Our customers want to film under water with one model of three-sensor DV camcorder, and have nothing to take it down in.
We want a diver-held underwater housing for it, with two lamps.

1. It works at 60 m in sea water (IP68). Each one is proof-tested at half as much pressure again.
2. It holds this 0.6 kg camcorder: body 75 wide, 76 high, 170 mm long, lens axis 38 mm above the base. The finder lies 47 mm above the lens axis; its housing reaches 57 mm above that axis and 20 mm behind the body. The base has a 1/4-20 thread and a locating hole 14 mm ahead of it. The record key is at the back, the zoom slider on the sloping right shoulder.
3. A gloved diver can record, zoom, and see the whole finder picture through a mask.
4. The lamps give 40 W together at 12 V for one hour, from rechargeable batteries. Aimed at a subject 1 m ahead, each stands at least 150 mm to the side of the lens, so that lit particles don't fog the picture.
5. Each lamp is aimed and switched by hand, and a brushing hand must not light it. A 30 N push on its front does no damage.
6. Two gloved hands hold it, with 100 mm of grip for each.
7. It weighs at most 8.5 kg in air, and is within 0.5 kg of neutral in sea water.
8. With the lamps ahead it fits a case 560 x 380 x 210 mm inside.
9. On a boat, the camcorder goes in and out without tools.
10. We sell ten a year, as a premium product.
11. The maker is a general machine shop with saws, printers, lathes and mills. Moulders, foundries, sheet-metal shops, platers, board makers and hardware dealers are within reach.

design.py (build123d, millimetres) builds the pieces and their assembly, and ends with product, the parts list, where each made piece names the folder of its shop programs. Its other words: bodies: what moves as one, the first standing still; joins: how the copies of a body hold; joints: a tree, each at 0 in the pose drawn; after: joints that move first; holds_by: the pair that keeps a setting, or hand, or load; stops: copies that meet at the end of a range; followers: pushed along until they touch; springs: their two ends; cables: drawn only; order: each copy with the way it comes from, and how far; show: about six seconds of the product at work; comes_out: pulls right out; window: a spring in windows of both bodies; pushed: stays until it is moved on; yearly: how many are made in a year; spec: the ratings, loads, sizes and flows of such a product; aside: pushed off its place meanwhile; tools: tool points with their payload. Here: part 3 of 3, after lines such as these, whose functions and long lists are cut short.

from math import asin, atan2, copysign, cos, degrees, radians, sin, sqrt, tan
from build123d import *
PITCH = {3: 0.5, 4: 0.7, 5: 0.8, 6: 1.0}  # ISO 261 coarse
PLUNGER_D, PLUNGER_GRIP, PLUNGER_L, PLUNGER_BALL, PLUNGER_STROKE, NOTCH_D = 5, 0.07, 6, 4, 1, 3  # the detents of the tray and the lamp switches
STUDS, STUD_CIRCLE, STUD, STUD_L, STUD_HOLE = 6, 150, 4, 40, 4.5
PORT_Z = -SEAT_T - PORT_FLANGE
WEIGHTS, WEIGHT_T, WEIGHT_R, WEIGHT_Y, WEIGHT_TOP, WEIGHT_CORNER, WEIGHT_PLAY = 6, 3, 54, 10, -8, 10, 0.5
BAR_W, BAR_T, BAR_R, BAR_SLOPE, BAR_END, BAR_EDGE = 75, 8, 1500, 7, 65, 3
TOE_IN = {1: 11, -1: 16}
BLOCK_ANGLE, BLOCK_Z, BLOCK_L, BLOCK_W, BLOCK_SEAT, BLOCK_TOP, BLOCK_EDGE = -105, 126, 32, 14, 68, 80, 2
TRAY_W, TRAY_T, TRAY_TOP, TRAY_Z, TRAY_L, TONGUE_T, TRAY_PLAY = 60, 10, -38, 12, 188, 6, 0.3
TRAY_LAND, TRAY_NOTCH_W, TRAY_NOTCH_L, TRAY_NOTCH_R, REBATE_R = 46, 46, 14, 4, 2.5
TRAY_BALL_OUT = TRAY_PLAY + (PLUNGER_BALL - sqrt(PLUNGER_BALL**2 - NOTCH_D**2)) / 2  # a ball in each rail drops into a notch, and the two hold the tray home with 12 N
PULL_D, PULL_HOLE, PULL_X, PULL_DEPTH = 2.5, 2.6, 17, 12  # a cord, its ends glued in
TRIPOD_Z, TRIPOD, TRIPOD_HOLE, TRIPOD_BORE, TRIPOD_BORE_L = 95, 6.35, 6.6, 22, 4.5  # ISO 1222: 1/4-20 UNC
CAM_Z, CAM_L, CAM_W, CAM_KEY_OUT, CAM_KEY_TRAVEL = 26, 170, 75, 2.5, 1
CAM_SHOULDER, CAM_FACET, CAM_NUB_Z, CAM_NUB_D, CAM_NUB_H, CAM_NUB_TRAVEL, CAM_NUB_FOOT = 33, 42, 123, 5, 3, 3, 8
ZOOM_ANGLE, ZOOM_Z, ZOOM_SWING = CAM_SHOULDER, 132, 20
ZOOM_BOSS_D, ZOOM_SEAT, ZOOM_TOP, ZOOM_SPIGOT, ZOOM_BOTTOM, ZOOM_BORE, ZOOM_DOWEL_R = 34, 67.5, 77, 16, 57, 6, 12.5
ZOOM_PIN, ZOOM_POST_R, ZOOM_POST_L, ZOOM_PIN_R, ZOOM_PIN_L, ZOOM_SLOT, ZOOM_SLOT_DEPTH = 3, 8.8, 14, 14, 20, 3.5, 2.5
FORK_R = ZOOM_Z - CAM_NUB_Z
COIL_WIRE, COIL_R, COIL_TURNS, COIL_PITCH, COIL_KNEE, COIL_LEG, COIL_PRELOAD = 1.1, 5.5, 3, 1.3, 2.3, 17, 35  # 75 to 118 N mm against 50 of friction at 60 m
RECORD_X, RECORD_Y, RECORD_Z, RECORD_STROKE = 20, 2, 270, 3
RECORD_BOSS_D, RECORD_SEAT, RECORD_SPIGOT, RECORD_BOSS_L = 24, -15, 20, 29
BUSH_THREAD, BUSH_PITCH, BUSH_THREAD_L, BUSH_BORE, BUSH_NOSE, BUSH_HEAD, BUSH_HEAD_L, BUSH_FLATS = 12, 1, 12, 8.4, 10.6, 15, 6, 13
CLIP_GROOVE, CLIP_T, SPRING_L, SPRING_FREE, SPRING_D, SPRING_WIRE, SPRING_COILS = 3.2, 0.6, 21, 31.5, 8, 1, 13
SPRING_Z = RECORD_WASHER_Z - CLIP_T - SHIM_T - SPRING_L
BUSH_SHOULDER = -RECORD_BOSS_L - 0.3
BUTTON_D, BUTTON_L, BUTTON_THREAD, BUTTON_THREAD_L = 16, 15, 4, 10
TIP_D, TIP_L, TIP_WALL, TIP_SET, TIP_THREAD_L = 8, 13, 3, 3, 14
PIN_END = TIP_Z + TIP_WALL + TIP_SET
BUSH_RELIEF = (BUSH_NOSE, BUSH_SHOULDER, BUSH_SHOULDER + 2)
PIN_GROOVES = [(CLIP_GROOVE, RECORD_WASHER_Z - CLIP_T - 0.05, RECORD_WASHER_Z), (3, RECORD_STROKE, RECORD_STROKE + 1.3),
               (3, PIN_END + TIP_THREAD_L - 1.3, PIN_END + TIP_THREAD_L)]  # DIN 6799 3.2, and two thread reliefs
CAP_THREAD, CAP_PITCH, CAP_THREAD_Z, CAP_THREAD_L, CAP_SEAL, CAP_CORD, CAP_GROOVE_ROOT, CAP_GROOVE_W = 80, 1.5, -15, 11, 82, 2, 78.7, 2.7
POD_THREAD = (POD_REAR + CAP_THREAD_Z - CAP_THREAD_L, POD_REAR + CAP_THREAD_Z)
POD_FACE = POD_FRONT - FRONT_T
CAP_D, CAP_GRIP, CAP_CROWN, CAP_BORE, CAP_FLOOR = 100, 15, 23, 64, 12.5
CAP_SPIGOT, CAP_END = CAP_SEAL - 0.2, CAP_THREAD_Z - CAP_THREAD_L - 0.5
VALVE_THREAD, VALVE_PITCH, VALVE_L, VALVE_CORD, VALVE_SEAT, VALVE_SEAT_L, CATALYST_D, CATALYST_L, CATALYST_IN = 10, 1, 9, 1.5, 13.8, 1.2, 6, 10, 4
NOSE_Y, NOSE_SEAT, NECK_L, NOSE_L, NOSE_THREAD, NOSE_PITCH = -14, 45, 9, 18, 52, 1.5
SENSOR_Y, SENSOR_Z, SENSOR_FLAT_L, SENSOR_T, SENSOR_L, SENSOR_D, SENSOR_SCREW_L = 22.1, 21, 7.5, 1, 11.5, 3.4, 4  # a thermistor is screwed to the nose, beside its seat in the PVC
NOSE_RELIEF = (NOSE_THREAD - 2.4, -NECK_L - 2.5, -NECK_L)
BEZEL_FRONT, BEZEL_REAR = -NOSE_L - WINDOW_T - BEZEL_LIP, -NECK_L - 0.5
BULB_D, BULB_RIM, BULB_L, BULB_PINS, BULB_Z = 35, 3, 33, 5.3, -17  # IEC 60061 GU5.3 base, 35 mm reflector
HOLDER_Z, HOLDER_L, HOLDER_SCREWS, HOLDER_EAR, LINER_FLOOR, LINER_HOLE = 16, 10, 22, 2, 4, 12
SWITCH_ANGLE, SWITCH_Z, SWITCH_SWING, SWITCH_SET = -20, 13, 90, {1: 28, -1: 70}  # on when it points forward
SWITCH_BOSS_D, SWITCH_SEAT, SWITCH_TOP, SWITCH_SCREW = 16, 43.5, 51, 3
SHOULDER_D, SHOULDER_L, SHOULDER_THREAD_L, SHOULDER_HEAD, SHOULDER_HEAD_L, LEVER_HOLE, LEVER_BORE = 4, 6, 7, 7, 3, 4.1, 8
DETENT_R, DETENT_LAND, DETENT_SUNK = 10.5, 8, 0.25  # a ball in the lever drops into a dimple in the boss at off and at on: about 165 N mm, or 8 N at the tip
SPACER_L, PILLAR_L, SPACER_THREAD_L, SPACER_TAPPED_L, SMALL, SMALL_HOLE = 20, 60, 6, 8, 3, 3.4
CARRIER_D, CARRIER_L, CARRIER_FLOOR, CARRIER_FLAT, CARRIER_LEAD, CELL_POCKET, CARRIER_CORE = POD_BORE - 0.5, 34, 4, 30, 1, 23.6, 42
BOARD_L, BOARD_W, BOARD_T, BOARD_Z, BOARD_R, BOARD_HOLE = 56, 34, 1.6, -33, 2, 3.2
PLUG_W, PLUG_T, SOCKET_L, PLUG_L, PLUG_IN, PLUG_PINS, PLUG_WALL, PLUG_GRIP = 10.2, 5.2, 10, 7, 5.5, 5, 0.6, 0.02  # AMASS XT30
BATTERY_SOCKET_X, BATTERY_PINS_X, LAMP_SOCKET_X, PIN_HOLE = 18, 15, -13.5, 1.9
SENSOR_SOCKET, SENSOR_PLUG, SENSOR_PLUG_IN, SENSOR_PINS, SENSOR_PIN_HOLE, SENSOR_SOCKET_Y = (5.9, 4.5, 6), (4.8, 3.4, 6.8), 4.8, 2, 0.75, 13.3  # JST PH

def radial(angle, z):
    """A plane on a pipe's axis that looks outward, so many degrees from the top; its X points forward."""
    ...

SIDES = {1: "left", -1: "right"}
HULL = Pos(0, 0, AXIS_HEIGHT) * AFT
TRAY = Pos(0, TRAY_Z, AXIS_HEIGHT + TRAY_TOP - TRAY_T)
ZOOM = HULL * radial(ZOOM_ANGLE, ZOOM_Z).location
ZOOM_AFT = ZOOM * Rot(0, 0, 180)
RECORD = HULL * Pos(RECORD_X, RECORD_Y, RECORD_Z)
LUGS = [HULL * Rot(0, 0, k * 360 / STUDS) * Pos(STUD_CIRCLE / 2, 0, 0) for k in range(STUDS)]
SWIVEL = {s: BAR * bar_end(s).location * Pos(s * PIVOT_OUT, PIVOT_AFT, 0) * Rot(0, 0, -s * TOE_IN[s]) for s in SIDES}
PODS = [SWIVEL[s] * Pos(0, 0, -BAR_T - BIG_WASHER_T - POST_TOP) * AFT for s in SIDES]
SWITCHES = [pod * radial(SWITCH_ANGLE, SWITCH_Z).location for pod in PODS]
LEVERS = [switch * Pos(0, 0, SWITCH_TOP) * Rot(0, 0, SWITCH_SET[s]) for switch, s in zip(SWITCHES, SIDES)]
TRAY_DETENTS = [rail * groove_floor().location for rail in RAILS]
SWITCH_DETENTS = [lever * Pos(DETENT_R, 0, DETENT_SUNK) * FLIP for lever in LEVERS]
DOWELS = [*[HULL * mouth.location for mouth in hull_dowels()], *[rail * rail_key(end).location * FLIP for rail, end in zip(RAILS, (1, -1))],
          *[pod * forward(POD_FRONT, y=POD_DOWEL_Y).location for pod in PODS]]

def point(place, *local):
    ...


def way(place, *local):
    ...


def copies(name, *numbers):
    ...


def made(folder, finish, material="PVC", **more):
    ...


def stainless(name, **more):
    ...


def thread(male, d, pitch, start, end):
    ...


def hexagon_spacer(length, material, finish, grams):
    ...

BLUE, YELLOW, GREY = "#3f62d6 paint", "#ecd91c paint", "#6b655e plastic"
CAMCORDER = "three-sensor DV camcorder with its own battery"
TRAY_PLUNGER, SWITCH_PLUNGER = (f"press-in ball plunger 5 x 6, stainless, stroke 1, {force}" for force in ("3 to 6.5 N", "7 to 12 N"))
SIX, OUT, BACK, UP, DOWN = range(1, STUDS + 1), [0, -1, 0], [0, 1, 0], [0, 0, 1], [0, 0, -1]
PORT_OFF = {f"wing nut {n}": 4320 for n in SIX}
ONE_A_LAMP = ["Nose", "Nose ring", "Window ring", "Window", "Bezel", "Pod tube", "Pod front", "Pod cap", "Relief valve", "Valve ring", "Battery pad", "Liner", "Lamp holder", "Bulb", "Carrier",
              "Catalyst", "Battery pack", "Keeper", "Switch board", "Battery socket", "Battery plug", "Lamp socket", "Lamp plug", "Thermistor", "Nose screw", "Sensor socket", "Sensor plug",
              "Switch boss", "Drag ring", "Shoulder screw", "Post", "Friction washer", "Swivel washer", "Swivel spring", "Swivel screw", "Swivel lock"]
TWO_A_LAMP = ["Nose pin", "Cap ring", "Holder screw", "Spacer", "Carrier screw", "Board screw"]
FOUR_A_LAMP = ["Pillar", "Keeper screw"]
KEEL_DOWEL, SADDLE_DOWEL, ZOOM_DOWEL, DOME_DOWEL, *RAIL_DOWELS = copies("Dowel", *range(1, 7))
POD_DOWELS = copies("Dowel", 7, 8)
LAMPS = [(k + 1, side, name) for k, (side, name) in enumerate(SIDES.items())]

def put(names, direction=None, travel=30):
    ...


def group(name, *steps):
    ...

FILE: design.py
def lamp_steps(n):
    pod, switch, pair, four = PODS[n - 1], SWITCHES[n - 1], (2 * n - 1, 2 * n), range(4 * n - 3, 4 * n + 1)
    aft, ahead, up, down, outward = way(pod, 0, 0, 1), way(pod, 0, 0, -1), way(pod, 0, 1, 0), way(pod, 0, -1, 0), way(switch, 0, 0, 1)
    return group(
        f"lamp {n}",
        put(f"Pod tube-{n}"), put(POD_DOWELS[n - 1], ahead, 10),
        group(f"front {n}", put(f"Pod front-{n}"), group(f"nose {n}", put(f"Nose-{n}"), put(f"Nose ring-{n}", aft)), put(f"@nose {n}", ahead, 35),
              *[put(f"Nose pin-{k}", way(pod, side, 0, 0), 20) for k, side in zip(pair, SIDES)], put(f"Thermistor-{n}", up), put(f"Nose screw-{n}", up)),
        put(f"@front {n}", ahead), put(f"Post-{n}", up), put(f"Switch boss-{n}", outward),
        group(f"lever {n}", put(f"Switch lever-{n}"), put(f"Magnet-{n}", way(switch, 0, 0, -1)), put([f"Switch plunger-{n}", f"Switch ball-{n}"], way(switch, 0, 0, -1))),
        put(f"@lever {n}", outward, 15), put(f"Drag ring-{n}", outward, 15), put(f"Shoulder screw-{n}", outward, 20),
        group(f"liner {n}", put(f"Liner-{n}"), put(f"Lamp holder-{n}", ahead, 60), put(copies("Holder screw", *pair), ahead, 60)),
        put(f"@liner {n}", ahead, 60), put(f"Bulb-{n}", ahead, 50), put(f"Window ring-{n}", ahead), put(f"Window-{n}", ahead), put(f"Bezel-{n}", ahead),
        put(copies("Spacer", *pair), aft, 125),
        group(f"board {n}", put(f"Switch board-{n}"), put(f"Battery socket-{n}", up), put([f"Lamp socket-{n}", f"Sensor socket-{n}"], down)),
        group(f"keeper {n}", put(f"Keeper-{n}"), put(f"Battery pad-{n}", ahead, 10)),
        group(f"carrier {n}", put(f"Carrier-{n}"), put(copies("Pillar", *four), aft, 15), put(f"Catalyst-{n}", aft, 75), put(f"@board {n}", up), put(copies("Board screw", *pair), up),
              put(f"Battery pack-{n}", aft, 100), put(f"@keeper {n}", aft, 15), put(copies("Keeper screw", *four), aft, 15),
              put(f"Battery plug-{n}", aft, 10), put([f"Lamp plug-{n}", f"Sensor plug-{n}"], down)),
        put(f"@carrier {n}", aft, 120), put(copies("Carrier screw", *pair), aft, 110),
        group(f"cap {n}", put(f"Pod cap-{n}"), *[put(f"Cap ring-{k}", ahead) for k in pair[::-1]], put(f"Valve ring-{n}", aft), put(f"Relief valve-{n}", aft)),
        put(f"@cap {n}", aft, 45))


def rail_steps(n):
    return [group(f"rail {n}", put(f"Rail-{n}"), put(RAIL_DOWELS[n - 1], way(DOWELS[n + 3], 0, 0, -1), 10), put([f"Tray plunger-{n}", f"Tray ball-{n}"], way(TRAY_DETENTS[n - 1], 0, 0, 1), 15)),
            put(f"@rail {n}", BACK, 190)]


def hang_steps(n):
    up, down = way(PODS[n - 1], 0, 1, 0), way(PODS[n - 1], 0, -1, 0)
    return [lamp_steps(n), put(f"Friction washer-{n}", down), put(f"@lamp {n}", down), put(f"Swivel washer-{n}", up), put(f"Swivel spring-{n}", up),
            put(f"Swivel screw-{n}", up, 40), put(f"Swivel lock-{n}", way(PODS[n - 1], 0, 0, 1), 15)]


def lamp_cables(n, name):
    """The pack's leads are short and end well ahead of the cap. Those of bulb and thermistor are long enough for the carrier and the liner to come out before they are unplugged."""
    pod, gap, x = PODS[n - 1], BOARD_Z + LAMP_SOCKET_X, PLUG_PINS / 2
    battery = [((x, CARRIER_FLAT + BOARD_T + PLUG_T / 2, BOARD_Z + BATTERY_SOCKET_X + SOCKET_L + PLUG_L), (0, 0, 1)), ((2.2, 35.5, 8), (0, 0, 1)), ((1.6, 29.5, 14), (0, -1, 0)),
               ((1.1, 23.5, 8), (0, 0, -1)), ((1.1, 23.5, -8), (0, 0, -1)), ((2.5, 23, -18), (0.3, -0.1, -1))]
    bulb = [((x, CARRIER_FLAT - SOCKET_L - PLUG_L, gap), (0, -1, 0)), ((9, 6.5, gap), (1, 0, 0)), ((15, 6.5, gap), (1, 0, 0)), ((22, 0, gap), (0, -1, 0)), ((23, -10, gap), (0, -1, 0)),
            ((24.5, -17, gap - 7), (0, 0, -1)), ((25.5, -10, gap - 14), (0, 1, 0)), ((27, -4, gap - 14), (0, 1, 0)), ((28, 3, gap - 7), (0, 0, 1)), ((29, -4, gap), (0, -1, 0)),
            ((27, -14, gap), (0, -1, 0)), ((10, -28, gap + 1), (-1, 0, 0)), ((BULB_PINS / 2, -21, gap + 1), (0, 1, 0)), ((BULB_PINS / 2, NOSE_Y, POD_FACE + HOLDER_Z + HOLDER_L), (0, 0, -1))]
    sensor = [((SENSOR_L, NOSE_Y + SENSOR_Y + SENSOR_D / 2, POD_FACE + SENSOR_Z), (1, 0, 0)), ((15, 13, -60), (0, 1, 0)), ((11.5, 16.5, -60.5), (-1, 0, 0)), ((-22, 16.5, -60.5), (-1, 0, 0)),
              ((-26, 20.5, -60.5), (0, 1, 0)), ((-22, 24.5, -60.5), (1, 0, 0)), ((20, 24.5, -60.5), (1, 0, 0)), ((25, 21, -54), (0, -0.6, 1)), ((18, 15, gap), (-1, 0, 0))]
    sensor_plug = CARRIER_FLAT - SENSOR_SOCKET[2] + SENSOR_PLUG_IN - SENSOR_PLUG[2]
    for s, colour in ((1, "red"), (-1, "black")):
        for lead, finish in ((battery, colour), (bulb, "white")):
            yield {"d": 2, "finish": f"{finish} silicone", "through": [[f"{name} lamp", point(pod, s * p[0], *p[1:]), way(pod, s * d[0], *d[1:])] for p, d in lead]}
        lead = [((u, v, w + s / 2), d) for (u, v, w), d in sensor] + [((SENSOR_SOCKET_Y + s * SENSOR_PINS / 2, sensor_plug, gap), (0, 1, 0))]
        yield {"d": 0.8, "finish": "black silicone", "through": [[f"{name} lamp", point(pod, *p), way(pod, *d)] for p, d in lead]}


product = {
    "name": "Underwater camcorder housing with two lamps",
    "yearly": 10,
    "pieces": {
        "Hull": made("hull", BLUE, inside=GREY),
        "Side block": made("side_block", BLUE),
        "Lug": made("lug", BLUE),
        "Port": made("port", "clear", "acrylic"),
        "Port seat": made("port_seat", "white plastic", "acetal (POM)"),
        "Dome": made("dome", BLUE, inside=GREY),
        "Saddle": made("saddle", BLUE),
        "Keel": made("keel", BLUE),
        "Crossbar": made("crossbar", YELLOW),
        "Rail": made("rail", "white plastic"),
        "Tray": made("tray", "white plastic"),
        "Trim weight": made("trim_weight", "stainless steel", "stainless steel 304"),
        "Zoom boss": made("zoom_boss", BLUE),
        "Zoom shaft": made("zoom_shaft", "stainless steel", "stainless steel 316"),
        "Zoom spring": made("zoom_spring", "stainless steel", "stainless spring steel 301"),
        "Zoom lever": made("zoom_lever", BLUE),
        "Zoom fork": made("zoom_fork", "white plastic", "acetal (POM)"),
        "Record boss": made("record_boss", BLUE, threads=[thread(False, BUSH_THREAD, BUSH_PITCH, -RECORD_BOSS_L, BUSH_THREAD_L + 1 - RECORD_BOSS_L)]),
        "Record pin": made("record_pin", "stainless steel", "stainless steel 316", threads=[
            thread(True, BUTTON_THREAD, PITCH[BUTTON_THREAD], *ends) for ends in ((PIN_GROOVES[1][2], RECORD_STROKE + BUTTON_THREAD_L), (PIN_END, PIN_GROOVES[2][1]))]),
        "Record spring": made("record_spring", "stainless steel", "stainless spring steel 301"),
        "Record bush": made("record_bush", "brass", "brass C360", threads=[thread(True, BUSH_THREAD, BUSH_PITCH, BUSH_RELIEF[2], BUSH_SHOULDER + BUSH_THREAD_L)]),
        "Record button": made("record_button", YELLOW, threads=[thread(False, BUTTON_THREAD, PITCH[BUTTON_THREAD], 0, BUTTON_THREAD_L + 1)]),
        "Nose": made("nose", BLUE, "aluminium 6061-T6", threads=[thread(True, NOSE_THREAD, NOSE_PITCH, -NOSE_L, NOSE_RELIEF[1])]),
        "Eyepiece nose": made("eyepiece_nose", BLUE, threads=[thread(True, NOSE_THREAD, NOSE_PITCH, -NOSE_L, NOSE_RELIEF[1])]),
        "Bezel": made("bezel", YELLOW, threads=[thread(False, NOSE_THREAD, NOSE_PITCH, -NOSE_L, BEZEL_REAR)]),

        "Eyepiece bezel": made("bezel", BLUE, threads=[thread(False, NOSE_THREAD, NOSE_PITCH, -NOSE_L, BEZEL_REAR)]),
        "Eye tube": made("eye_tube", "black plastic"),
        "Pod tube": made("pod_tube", BLUE, inside=GREY, threads=[thread(False, CAP_THREAD, CAP_PITCH, *POD_THREAD)]),
        "Pod front": made("pod_front", BLUE),
        "Pod cap": made("pod_cap", BLUE, threads=[thread(True, CAP_THREAD, CAP_PITCH, CAP_END, CAP_THREAD_Z), thread(False, VALVE_THREAD, VALVE_PITCH, CAP_CROWN - VALVE_SEAT_L, CAP_FLOOR)]),
        "Battery pad": made("battery_pad", "black foam", "foam"),
        "Liner": made("liner", "aluminium", "aluminium 6061-T6"),
        "Carrier": made("carrier", GREY),
        "Keeper": made("keeper", GREY),
        "Switch board": made("switch_board", "green", "FR4"),
        "Switch boss": made("switch_boss", BLUE),
        "Switch lever": made("switch_lever", YELLOW),
        "Post": made("post", YELLOW),
        "Stud": stainless("ROD M4x40"),
        "Stud lock": stainless("ISO4026 M3x8"),
        "Port washer": {"bought": "NYLON M4"},
        "Wing nut": stainless("DIN315 M4"),
        "Bar screw": stainless("ISO10642 M5x20"),
        "Weight stud": stainless("ROD M4x35"),
        "Weight nut": stainless("ISO10511 M4"),
        "Index pin": stainless("grooved pin ISO 8745 5 x 14", grams=2.2),
        "Buffer": {"bought": "FOOT 5x3"},
        "Dowel": stainless("ISO2338 3x8"),
        "Spring post": stainless("grooved pin ISO 8745 3 x 14", grams=0.8),
        "Nose pin": stainless("grooved pin ISO 8745 3 x 14", grams=0.8),
        "Fork pin": stainless("grooved pin ISO 8745 3 x 12", grams=0.7),
        "Fork sleeve": {"bought": "silicone sleeve 2.8 x 6 x 6", "material": "silicone", "finish": "black rubber", "grams": 0.2},
        "Tray plunger": stainless(TRAY_PLUNGER, grams=0.4),
        "Tray ball": stainless(TRAY_PLUNGER, grams=0.3),
        "Switch plunger": stainless(SWITCH_PLUNGER, grams=0.4),
        "Switch ball": stainless(SWITCH_PLUNGER, grams=0.3),
        "Nose screw": stainless("ISO7380 M3x4"),
        "Zoom pin": stainless("grooved pin ISO 8745 3 x 20", grams=1.1),
        "Set screw": stainless("ISO4026 M3x8"),
        "Holder screw": stainless("ISO7380 M3x6"),
        "Board screw": stainless("ISO7380 M3x8"),
        "Carrier screw": stainless("ISO4762 M3x40"),
        "Keeper screw": stainless("ISO10642 M3x8"),
        "Swivel screw": stainless("ISO7380 M6x25"),
        "Swivel lock": stainless("ISO4026 M3x8"),
        "Swivel washer": stainless("large washer ISO 7093, 6.4 x 18 x 1.6", grams=2.8),
        "Swivel spring": stainless("disc spring DIN 2093 A, 12.5 x 6.2 x 0.7", grams=0.5),
        "Drag ring": {"bought": "ORING 4x1.5", "material": "rubber NBR"},
        "Record clip": stainless("DIN6799 3.2"),
        "Thrust washer": {"bought": "NYLON M6"},
        "Friction washer": {"bought": "large nylon washer ISO 7093, 6.4 x 18 x 1.6", "material": "PA6", "finish": "white plastic", "grams": 0.4},
        "Record washer": {"bought": "NYLON M5"},
        "Magnet": {"bought": "neodymium disc magnet 8 x 5, N45", "finish": "black paint", "grams": 1.9},
        "Port ring": {"bought": "ORING 115x2.5", "material": "rubber NBR"},
        "Nose ring": {"bought": "ORING 42x1.5", "material": "silicone"},
        "Window ring": {"bought": "ORING 40x2", "material": "silicone"},
        "Cap ring": {"bought": "ORING 78x2", "material": "rubber NBR"},
        "Valve ring": {"bought": "ORING 10x1.5", "material": "rubber NBR"},
        "Zoom ring": {"bought": "ORING 4.2x1", "material": "rubber NBR"},
        "Record ring": {"bought": "ORING 5x1.5", "material": "rubber NBR"},
        "Shoulder screw": stainless("shoulder screw 4 x 6, M3, with a locking patch", grams=1.7, threads=[thread(True, SWITCH_SCREW, PITCH[SWITCH_SCREW], 0, -SHOULDER_THREAD_L)]),
        "Tripod screw": stainless("camera screw 1/4-20 x 10 with a folding finger ring", grams=6, threads=[thread(True, TRIPOD, 1.27, 0, -10)]),
        "Spacer": hexagon_spacer(SPACER_L, "brass C360", "nickel", 4),
        "Pillar": hexagon_spacer(PILLAR_L, "aluminium 6061-T6", "aluminium", 4.2),
        "Rubber tip": {"bought": "rubber pressure tip 8 x 13 with a bonded M4 nut", "material": "rubber NBR", "finish": "black rubber", "grams": 2,
                       "threads": [thread(False, BUTTON_THREAD, PITCH[BUTTON_THREAD], TIP_L, TIP_WALL)]},
        "Tip nut": stainless("ISO4035 M4"),
        "Spring seat": stainless("shim washer 5.1 x 8 x 0.5", grams=0.1),
        "Window": {"bought": "toughened borosilicate disc 50 x 5", "material": "glass", "finish": "clear", "grams": 22},
        "Eye lens": {"bought": "plano-convex lens 30 mm, f 100", "material": "glass", "finish": "clear", "grams": 6.4},
        "Field lens": {"bought": "plano-concave lens 20 mm, f -40", "material": "glass", "finish": "clear", "grams": 2.6},
        "Relief valve": stainless("over-pressure relief valve M10 x 1 for diving lamps, opens outward at 0.3 bar, tight to 160 m", grams=13,
                                  threads=[thread(True, VALVE_THREAD, VALVE_PITCH, -VALVE_SEAT_L, -VALVE_L)]),
        "Catalyst": {"bought": "platinum hydrogen catalyst 6 x 10 in a flame-proof sintered case", "material": "ceramic", "finish": "grey ceramic", "grams": 0.8},
        "Thermistor": {"bought": "NTC thermistor 10k B3950 in an M3 ring lug, with 150 mm leads", "material": "brass C260", "finish": "nickel", "grams": 1},
        "Sensor socket": {"bought": "JST PH two-pin board connector, upright", "material": "PA6", "finish": "white plastic", "grams": 0.2},
        "Sensor plug": {"bought": "JST PH two-pin cable plug", "material": "PA6", "finish": "white plastic", "grams": 0.1},
        "Bulb": {"bought": "halogen reflector bulb 35 mm GU5.3, 12 V 20 W (up to 50 W)", "material": "glass", "finish": "chrome", "grams": 12},
        "Lamp holder": {"bought": "ceramic lamp holder GU5.3 with leads, 24 V 10 A", "material": "ceramic", "finish": "white ceramic", "grams": 6},
        "Battery pack": {"bought": "NiCd battery pack 12 V 2 Ah, ten sub-C cells, with leads, a thermal fuse and a fused 5.5 x 2.1 charging socket", "finish": "#2f7d46 plastic", "grams": 520},
        "Battery socket": {"bought": "XT30 board connector, right-angle, 15 A", "material": "PA6", "finish": "#e0a81c plastic", "grams": 1.5},
        "Battery plug": {"bought": "XT30 female cable plug, 15 A", "material": "PA6", "finish": "#e0a81c plastic", "grams": 1},
        "Lamp socket": {"bought": "XT30 board connector, upright, 15 A", "material": "PA6", "finish": "#e0a81c plastic", "grams": 1.2},
        "Lamp plug": {"bought": "XT30 male cable plug, 15 A", "material": "PA6", "finish": "#e0a81c plastic", "grams": 1},
        "Camcorder": {"bought": CAMCORDER, "finish": "#4a443e plastic", "grams": 598,
                      "threads": [{"male": False, "d": TRIPOD, "pitch": 1.27, "from": [0, TRAY_TOP, TRIPOD_Z], "to": [0, TRAY_TOP + 6.5, TRIPOD_Z]}]},
        "Camcorder key": {"bought": CAMCORDER, "finish": "red plastic", "grams": 1},
        "Camcorder slider": {"bought": CAMCORDER, "finish": "black plastic", "grams": 1},
    },
    "bodies": {
        "hull": ["Hull-1"],
        **{f"{name} lamp": [f"{p}-{n}" for p in ONE_A_LAMP] + [c for p in TWO_A_LAMP for c in copies(p, 2 * n - 1, 2 * n)]
           + [c for p in FOUR_A_LAMP for c in copies(p, *range(4 * n - 3, 4 * n + 1))] + [POD_DOWELS[n - 1]] for n, _, name in LAMPS},
        **{f"{name} switch": [f"Switch lever-{n}", f"Magnet-{n}", f"Switch plunger-{n}"] for n, _, name in LAMPS},
        **{f"{p.lower()} {n}": [f"{p}-{n}"] for p in ("Switch ball", "Tray ball") for n in (1, 2)},
        "zoom": ["Zoom shaft-1", "Zoom ring-1", "Zoom ring-2", "Zoom lever-1", "Zoom pin-1", "Zoom fork-1", *[c for p in ("Set screw", "Fork pin", "Fork sleeve") for c in copies(p, 1, 2)]],
        "record": ["Record pin-1", "Record clip-1", "Spring seat-1", "Record button-1", "Tip nut-1", "Rubber tip-1"],
        "tray": ["Tray-1", "Buffer-1", "Buffer-2", "Index pin-1", "Tripod screw-1", "Camcorder-1"],
        "camcorder key": ["Camcorder key-1"],
        "camcorder slider": ["Camcorder slider-1"],
        # The six washers are loose, and are taken off by hand with the port
        "port": ["Port-1", "Port ring-1", "Port seat-1", *copies("Port washer", *SIX)],
        **{f"wing nut {n}": [f"Wing nut-{n}"] for n in SIX},
    },
    "joins": [
        *[[piece, "Hull-1", "glue"] for piece in [*copies("Lug", *SIX), "Dome-1", "Saddle-1", "Keel-1", "Rail-1", "Rail-2", "Zoom boss-1", "Side block-1", KEEL_DOWEL, SADDLE_DOWEL, ZOOM_DOWEL, DOME_DOWEL]],
        *[join for n in (1, 2) for join in ([RAIL_DOWELS[n - 1], f"Rail-{n}", "glue"], [f"Tray plunger-{n}", f"Rail-{n}", "press"], [f"Fork pin-{n}", "Zoom fork-1", "press"],
                                            [f"Fork sleeve-{n}", f"Fork pin-{n}", "press"], [POD_DOWELS[n - 1], f"Pod tube-{n}", "glue"])],
        *[[pin, f"Pod front-{n}", "press"] for n, _, _ in LAMPS for pin in copies("Nose pin", 2 * n - 1, 2 * n)],
        ["Eye lens-1", "Eye tube-1", "glue"], ["Field lens-1", "Eye tube-1", "glue"],
        ["Eyepiece nose-1", "Dome-1", "glue"], ["Record boss-1", "Dome-1", "glue"], ["Index pin-1", "Tray-1", "press"],
        ["Buffer-1", "Tray-1", "glue"], ["Buffer-2", "Tray-1", "glue"], ["Spring post-1", "Zoom boss-1", "press"],
        ["Zoom pin-1", "Zoom lever-1", "press"],
        *[[f"{a}-{n}", f"{b}-{n}", how] for n, _, _ in LAMPS for a, b, how in [
            ("Pod front", "Pod tube", "glue"), ("Nose", "Pod front", "glue"), ("Post", "Pod tube", "glue"), ("Switch boss", "Pod tube", "glue"), ("Magnet", "Switch lever", "glue"),
            ("Battery pad", "Keeper", "glue"), ("Catalyst", "Carrier", "glue"), ("Switch plunger", "Switch lever", "press"),
            ("Sensor socket", "Switch board", "solder"), ("Sensor plug", "Sensor socket", "press"), ("Battery socket", "Switch board", "solder"),
            ("Lamp socket", "Switch board", "solder"), ("Battery plug", "Battery socket", "press"), ("Lamp plug", "Lamp socket", "press"), ("Bulb", "Lamp holder", "press")]],
    ],
    "joints": [
        *[{"name": f"{name} aim", "type": "hinge", "on": "hull", "moves": f"{name} lamp", "at": point(SWIVEL[s], 0, 0, -BAR_T / 2), "axis": way(SWIVEL[s], 0, 0, s),
           "holds_by": [f"Friction washer-{n}", "Crossbar-1"]} for n, s, name in LAMPS],
        *[{"name": f"{name} switch", "type": "hinge", "on": f"{name} lamp", "moves": f"{name} switch", "at": point(LEVERS[n - 1], 0, 0, 2), "axis": way(LEVERS[n - 1], 0, 0, 1),
           "range": [-SWITCH_SET[s], SWITCH_SWING - SWITCH_SET[s]], "holds_by": [f"Drag ring-{n}", f"Switch lever-{n}"]} for n, s, name in LAMPS],
        {"name": "zoom", "type": "hinge", "on": "hull", "moves": "zoom", "at": point(ZOOM, 0, 0, ZOOM_SEAT), "axis": way(ZOOM, 0, 0, 1), "range": [-ZOOM_SWING, ZOOM_SWING]},
        {"name": "record", "type": "slide", "on": "hull", "moves": "record", "at": point(RECORD, 0, 0, 0), "axis": OUT, "range": [0, RECORD_STROKE]},
        *[{"name": f"wing nut {n}", "type": "screw", "on": "hull", "moves": f"wing nut {n}", "at": point(LUGS[n - 1], 0, 0, PORT_Z), "axis": OUT, "pitch": PITCH[STUD],
           "range": [0, PORT_OFF[f"wing nut {n}"]], "comes_out": True} for n in SIX],
        {"name": "port", "type": "slide", "on": "hull", "moves": "port", "at": point(HULL, 0, 0, 0), "axis": OUT, "range": [0, 220], "comes_out": True, "after": PORT_OFF},
        {"name": "tray", "type": "slide", "on": "hull", "moves": "tray", "at": point(TRAY, 0, TRAY_L / 2, TONGUE_T / 2), "axis": OUT, "range": [0, 220], "comes_out": True,
         "after": {**PORT_OFF, "port": 220}, "holds_by": ["Tray ball-1", "Tray-1"]},
        *[{"name": f"tray ball {n}", "type": "slide", "on": "hull", "moves": f"tray ball {n}", "at": point(at, 0, 0, 0), "axis": way(at, 0, 0, 1),
           "range": [-TRAY_BALL_OUT, PLUNGER_STROKE - TRAY_BALL_OUT]} for n, at in enumerate(TRAY_DETENTS, 1)],
        *[{"name": f"switch ball {n}", "type": "slide", "on": f"{name} switch", "moves": f"switch ball {n}", "at": point(at, 0, 0, 0), "axis": way(at, 0, 0, 1),
           "range": [-DETENT_SUNK, PLUNGER_STROKE - DETENT_SUNK]} for (n, _, name), at in zip(LAMPS, SWITCH_DETENTS)],
        {"name": "camcorder key", "type": "slide", "on": "tray", "moves": "camcorder key", "at": point(HULL, RECORD_X, RECORD_Y, CAM_Z + CAM_L), "axis": OUT, "range": [0, CAM_KEY_TRAVEL]},
        {"name": "camcorder slider", "type": "slide", "on": "tray", "moves": "camcorder slider", "at": point(ZOOM, FORK_R, 0, CAM_FACET), "axis": way(ZOOM, 0, 1, 0),
         "range": [-CAM_NUB_TRAVEL, CAM_NUB_TRAVEL]},
    ],
    "stops": [
        *[{"joint": f"{name} switch", "at": end - SWITCH_SET[s], "between": [f"Switch lever-{n}", f"Switch boss-{n}"]} for n, s, name in LAMPS for end in (0, SWITCH_SWING)],
        *[{"joint": "zoom", "at": end, "between": ["Zoom pin-1", "Zoom boss-1"]} for end in (-ZOOM_SWING, ZOOM_SWING)],
        {"joint": "record", "at": 0, "between": ["Record clip-1", "Record washer-1"]},
        {"joint": "record", "at": RECORD_STROKE, "between": ["Record button-1", "Record boss-1"]},
        {"joint": "tray", "at": 0, "between": ["Tray-1", "Rail-1"]},
        {"joint": "port", "at": 0, "between": ["Port seat-1", "Hull-1"]},
    ],
    "followers": [
        {"joint": "camcorder key", "between": ["Camcorder key-1", "Rubber tip-1"], "toward": -1},
        {"joint": "camcorder slider", "between": ["Camcorder slider-1", "Fork sleeve-1", "Fork sleeve-2"], "pushed": True},
        *[{"joint": f"tray ball {n}", "between": [f"Tray ball-{n}", "Tray-1"], "toward": 1} for n in (1, 2)],
        *[{"joint": f"switch ball {n}", "between": [f"Switch ball-{n}", f"Switch boss-{n}"], "toward": 1} for n, _, _ in LAMPS],
    ],
    "springs": [
        {"copy": "Record spring-1", "from": ["hull", point(RECORD, 0, 0, SPRING_Z)], "to": ["record", point(RECORD, 0, 0, SPRING_Z + SPRING_L)]},
        {"copy": "Zoom spring-1", "from": ["hull", point(ZOOM_AFT, COIL_LEG, -(ZOOM_PIN + COIL_WIRE) / 2, ZOOM_TOP + COIL_PITCH)],
         "to": ["zoom", point(ZOOM_AFT, COIL_LEG, (ZOOM_PIN + COIL_WIRE) / 2, ZOOM_TOP + COIL_PITCH * (1 + COIL_TURNS))], "window": True},
    ],
    # Each lamp has one rail: its own pack, 12 V, 1.7 A with a 20 W bulb and 4.2 A with 50 W, behind a slow 7 A fuse on the switch board.
    # Pack -> battery plug J1 -> fuse -> lamp plug J2 -> bulb -> MOSFET -> pack, in 1 mm2 silicone wire. The reed switch on the board powers
    # the gate and two comparators. They cut the lamp when the pack falls to 10.2 V, or when the thermistor on the nose (plug J3) passes 60 C,
    # and keep it out until the lever has been off for two seconds. The camcorder runs on its own battery.
    "cables": [
        *[cable for n, _, name in LAMPS for cable in lamp_cables(n, name)],
        {"d": PULL_D, "finish": "#7d86b8 fabric", "through": [["tray", point(TRAY, PULL_X, TRAY_NOTCH_L + PULL_DEPTH, TRAY_T / 2), OUT], ["tray", point(TRAY, PULL_X, TRAY_NOTCH_L, TRAY_T / 2), OUT],
                                                              ["tray", point(TRAY, 0, 3, -6), [-1, 0, 0]], ["tray", point(TRAY, -PULL_X, TRAY_NOTCH_L, TRAY_T / 2), BACK],
                                                              ["tray", point(TRAY, -PULL_X, TRAY_NOTCH_L + PULL_DEPTH, TRAY_T / 2), BACK]]},
    ],
    "order": [
        put("Hull-1"), *[put(f"Dowel-{k + 1}", way(DOWELS[k], 0, 0, 1), 10) for k in range(4)],
        put("Keel-1", DOWN), put("Saddle-1", way(DOWELS[1], 0, 0, 1)), put("Side block-1", way(HULL * radial(BLOCK_ANGLE, BLOCK_Z).location, 0, 0, 1), 10),
        *rail_steps(1), *rail_steps(2), put(copies("Lug", *SIX), OUT, 40), put("Zoom boss-1", way(ZOOM, 0, 0, 1)),
        group("dome", put("Dome-1"), put("Eyepiece nose-1", BACK, 35), put("Record boss-1", BACK, 40)), put("@dome", BACK, 55),
        put(copies("Stud", *SIX), OUT, 45), *[put(f"Stud lock-{n}", way(LUGS[n - 1], 1, 0, 0), 15) for n in SIX],
        group("eye tube", put("Eye tube-1"), put("Eye lens-1", BACK, 10), put("Field lens-1", OUT, 10)),
        put("@eye tube", BACK, 75), put("Window ring-3", BACK), put("Window-3", BACK), put("Eyepiece bezel-1", BACK),
        group("record gland", put("Record pin-1"), put("Record clip-1", way(RECORD, -1, 0, 0), 12), put("Record washer-1", BACK), put("Record ring-1", BACK),
              put("Spring seat-1", OUT, 70), put("Record spring-1", OUT, 70), put("Record bush-1", OUT, 70), put("Tip nut-1", OUT), put("Rubber tip-1", OUT)),
        put("@record gland", OUT, 290), put("Record button-1", BACK),
        put(["Weight stud-1", "Weight stud-2"], OUT, 250), *[put(f"Trim weight-{k + 1}", OUT, 250) for k in range(WEIGHTS)], put(["Weight nut-1", "Weight nut-2"], OUT, 230),
        put("Spring post-1", way(ZOOM, 0, 0, 1)), put("Thrust washer-1", way(ZOOM, 0, 0, 1)),
        group("zoom shaft", put("Zoom shaft-1"), put("Zoom ring-2", way(ZOOM, 0, 0, -1)), put("Zoom ring-1", way(ZOOM, 0, 0, -1))),
        put("@zoom shaft", way(ZOOM, 0, 0, 1), 40), put("Zoom spring-1", way(ZOOM, 0, 0, 1)),
        group("zoom lever", put("Zoom lever-1"), put("Zoom pin-1", way(ZOOM, 0, 0, -1))), put("@zoom lever", way(ZOOM, 0, 0, 1)), put("Set screw-1", OUT, 12),
        group("zoom fork", put("Zoom fork-1"), *[put(copies(p, 1, 2), way(ZOOM, 0, 0, -1), 15) for p in ("Fork pin", "Fork sleeve")]),
        {"put": ["@zoom fork"], "path": [way(ZOOM, 0, 0, -12), [0, -190, 0]]}, put("Set screw-2", OUT, 180),
        put("Crossbar-1", UP), put(copies("Bar screw", 1, 2, 3), UP),
        *hang_steps(1), *hang_steps(2),
        group("camera tray", put("Tray-1"), put("Index pin-1", UP), put(["Buffer-1", "Buffer-2"], OUT),
              put(["Camcorder-1", "Camcorder key-1", "Camcorder slider-1"], UP), put("Tripod screw-1", DOWN)),
        {**put("@camera tray", OUT, 240), "aside": {f"Tray ball-{n}": way(at, 0, 0, TRAY_PLAY - TRAY_BALL_OUT) for n, at in enumerate(TRAY_DETENTS, 1)}},
        group("port", put("Port-1"), put("Port seat-1", BACK), put("Port ring-1", BACK)), put("@port", OUT, 40),
        put(copies("Port washer", *SIX), OUT, 15), put(copies("Wing nut", *SIX), OUT, 15),
    ],
    "show": [
        {"move": {"left switch": -SWITCH_SET[1], "right switch": -SWITCH_SET[-1]}, "seconds": 0.8},
        {"light": True, "seconds": 0.3},
        {"move": {f"{name} aim": TOE_IN[s] + 25 for _, s, name in LAMPS}, "seconds": 1.2},
        {"move": {f"{name} aim": 0 for _, s, name in LAMPS}, "seconds": 1.2},
        {"move": {"record": RECORD_STROKE}, "seconds": 0.4},
        {"move": {"record": 0}, "seconds": 0.3},
        {"move": {"zoom": ZOOM_SWING}, "seconds": 0.6},
        {"move": {"zoom": -ZOOM_SWING}, "seconds": 0.8},
        {"move": {"zoom": 0}, "seconds": 0.4},
    ],
    "tools": [{"on": "Tray-1", "at": point(HULL, 0, TRAY_TOP, TRIPOD_Z), "payload_kg": 0.6}],
    "spec": {
        "grams": 6700,
        "volts": 12, "watts": 40, "ip": 68, "run_hours": 1,
        "mates": [["Tripod screw-1", "1/4-20"]],
        "loads": [{"in": tube, "bar": 6} for tube in ("Hull-1", "Pod tube-1", "Pod tube-2")],  # the sea at 60 m presses from outside, not from inside
    },
}
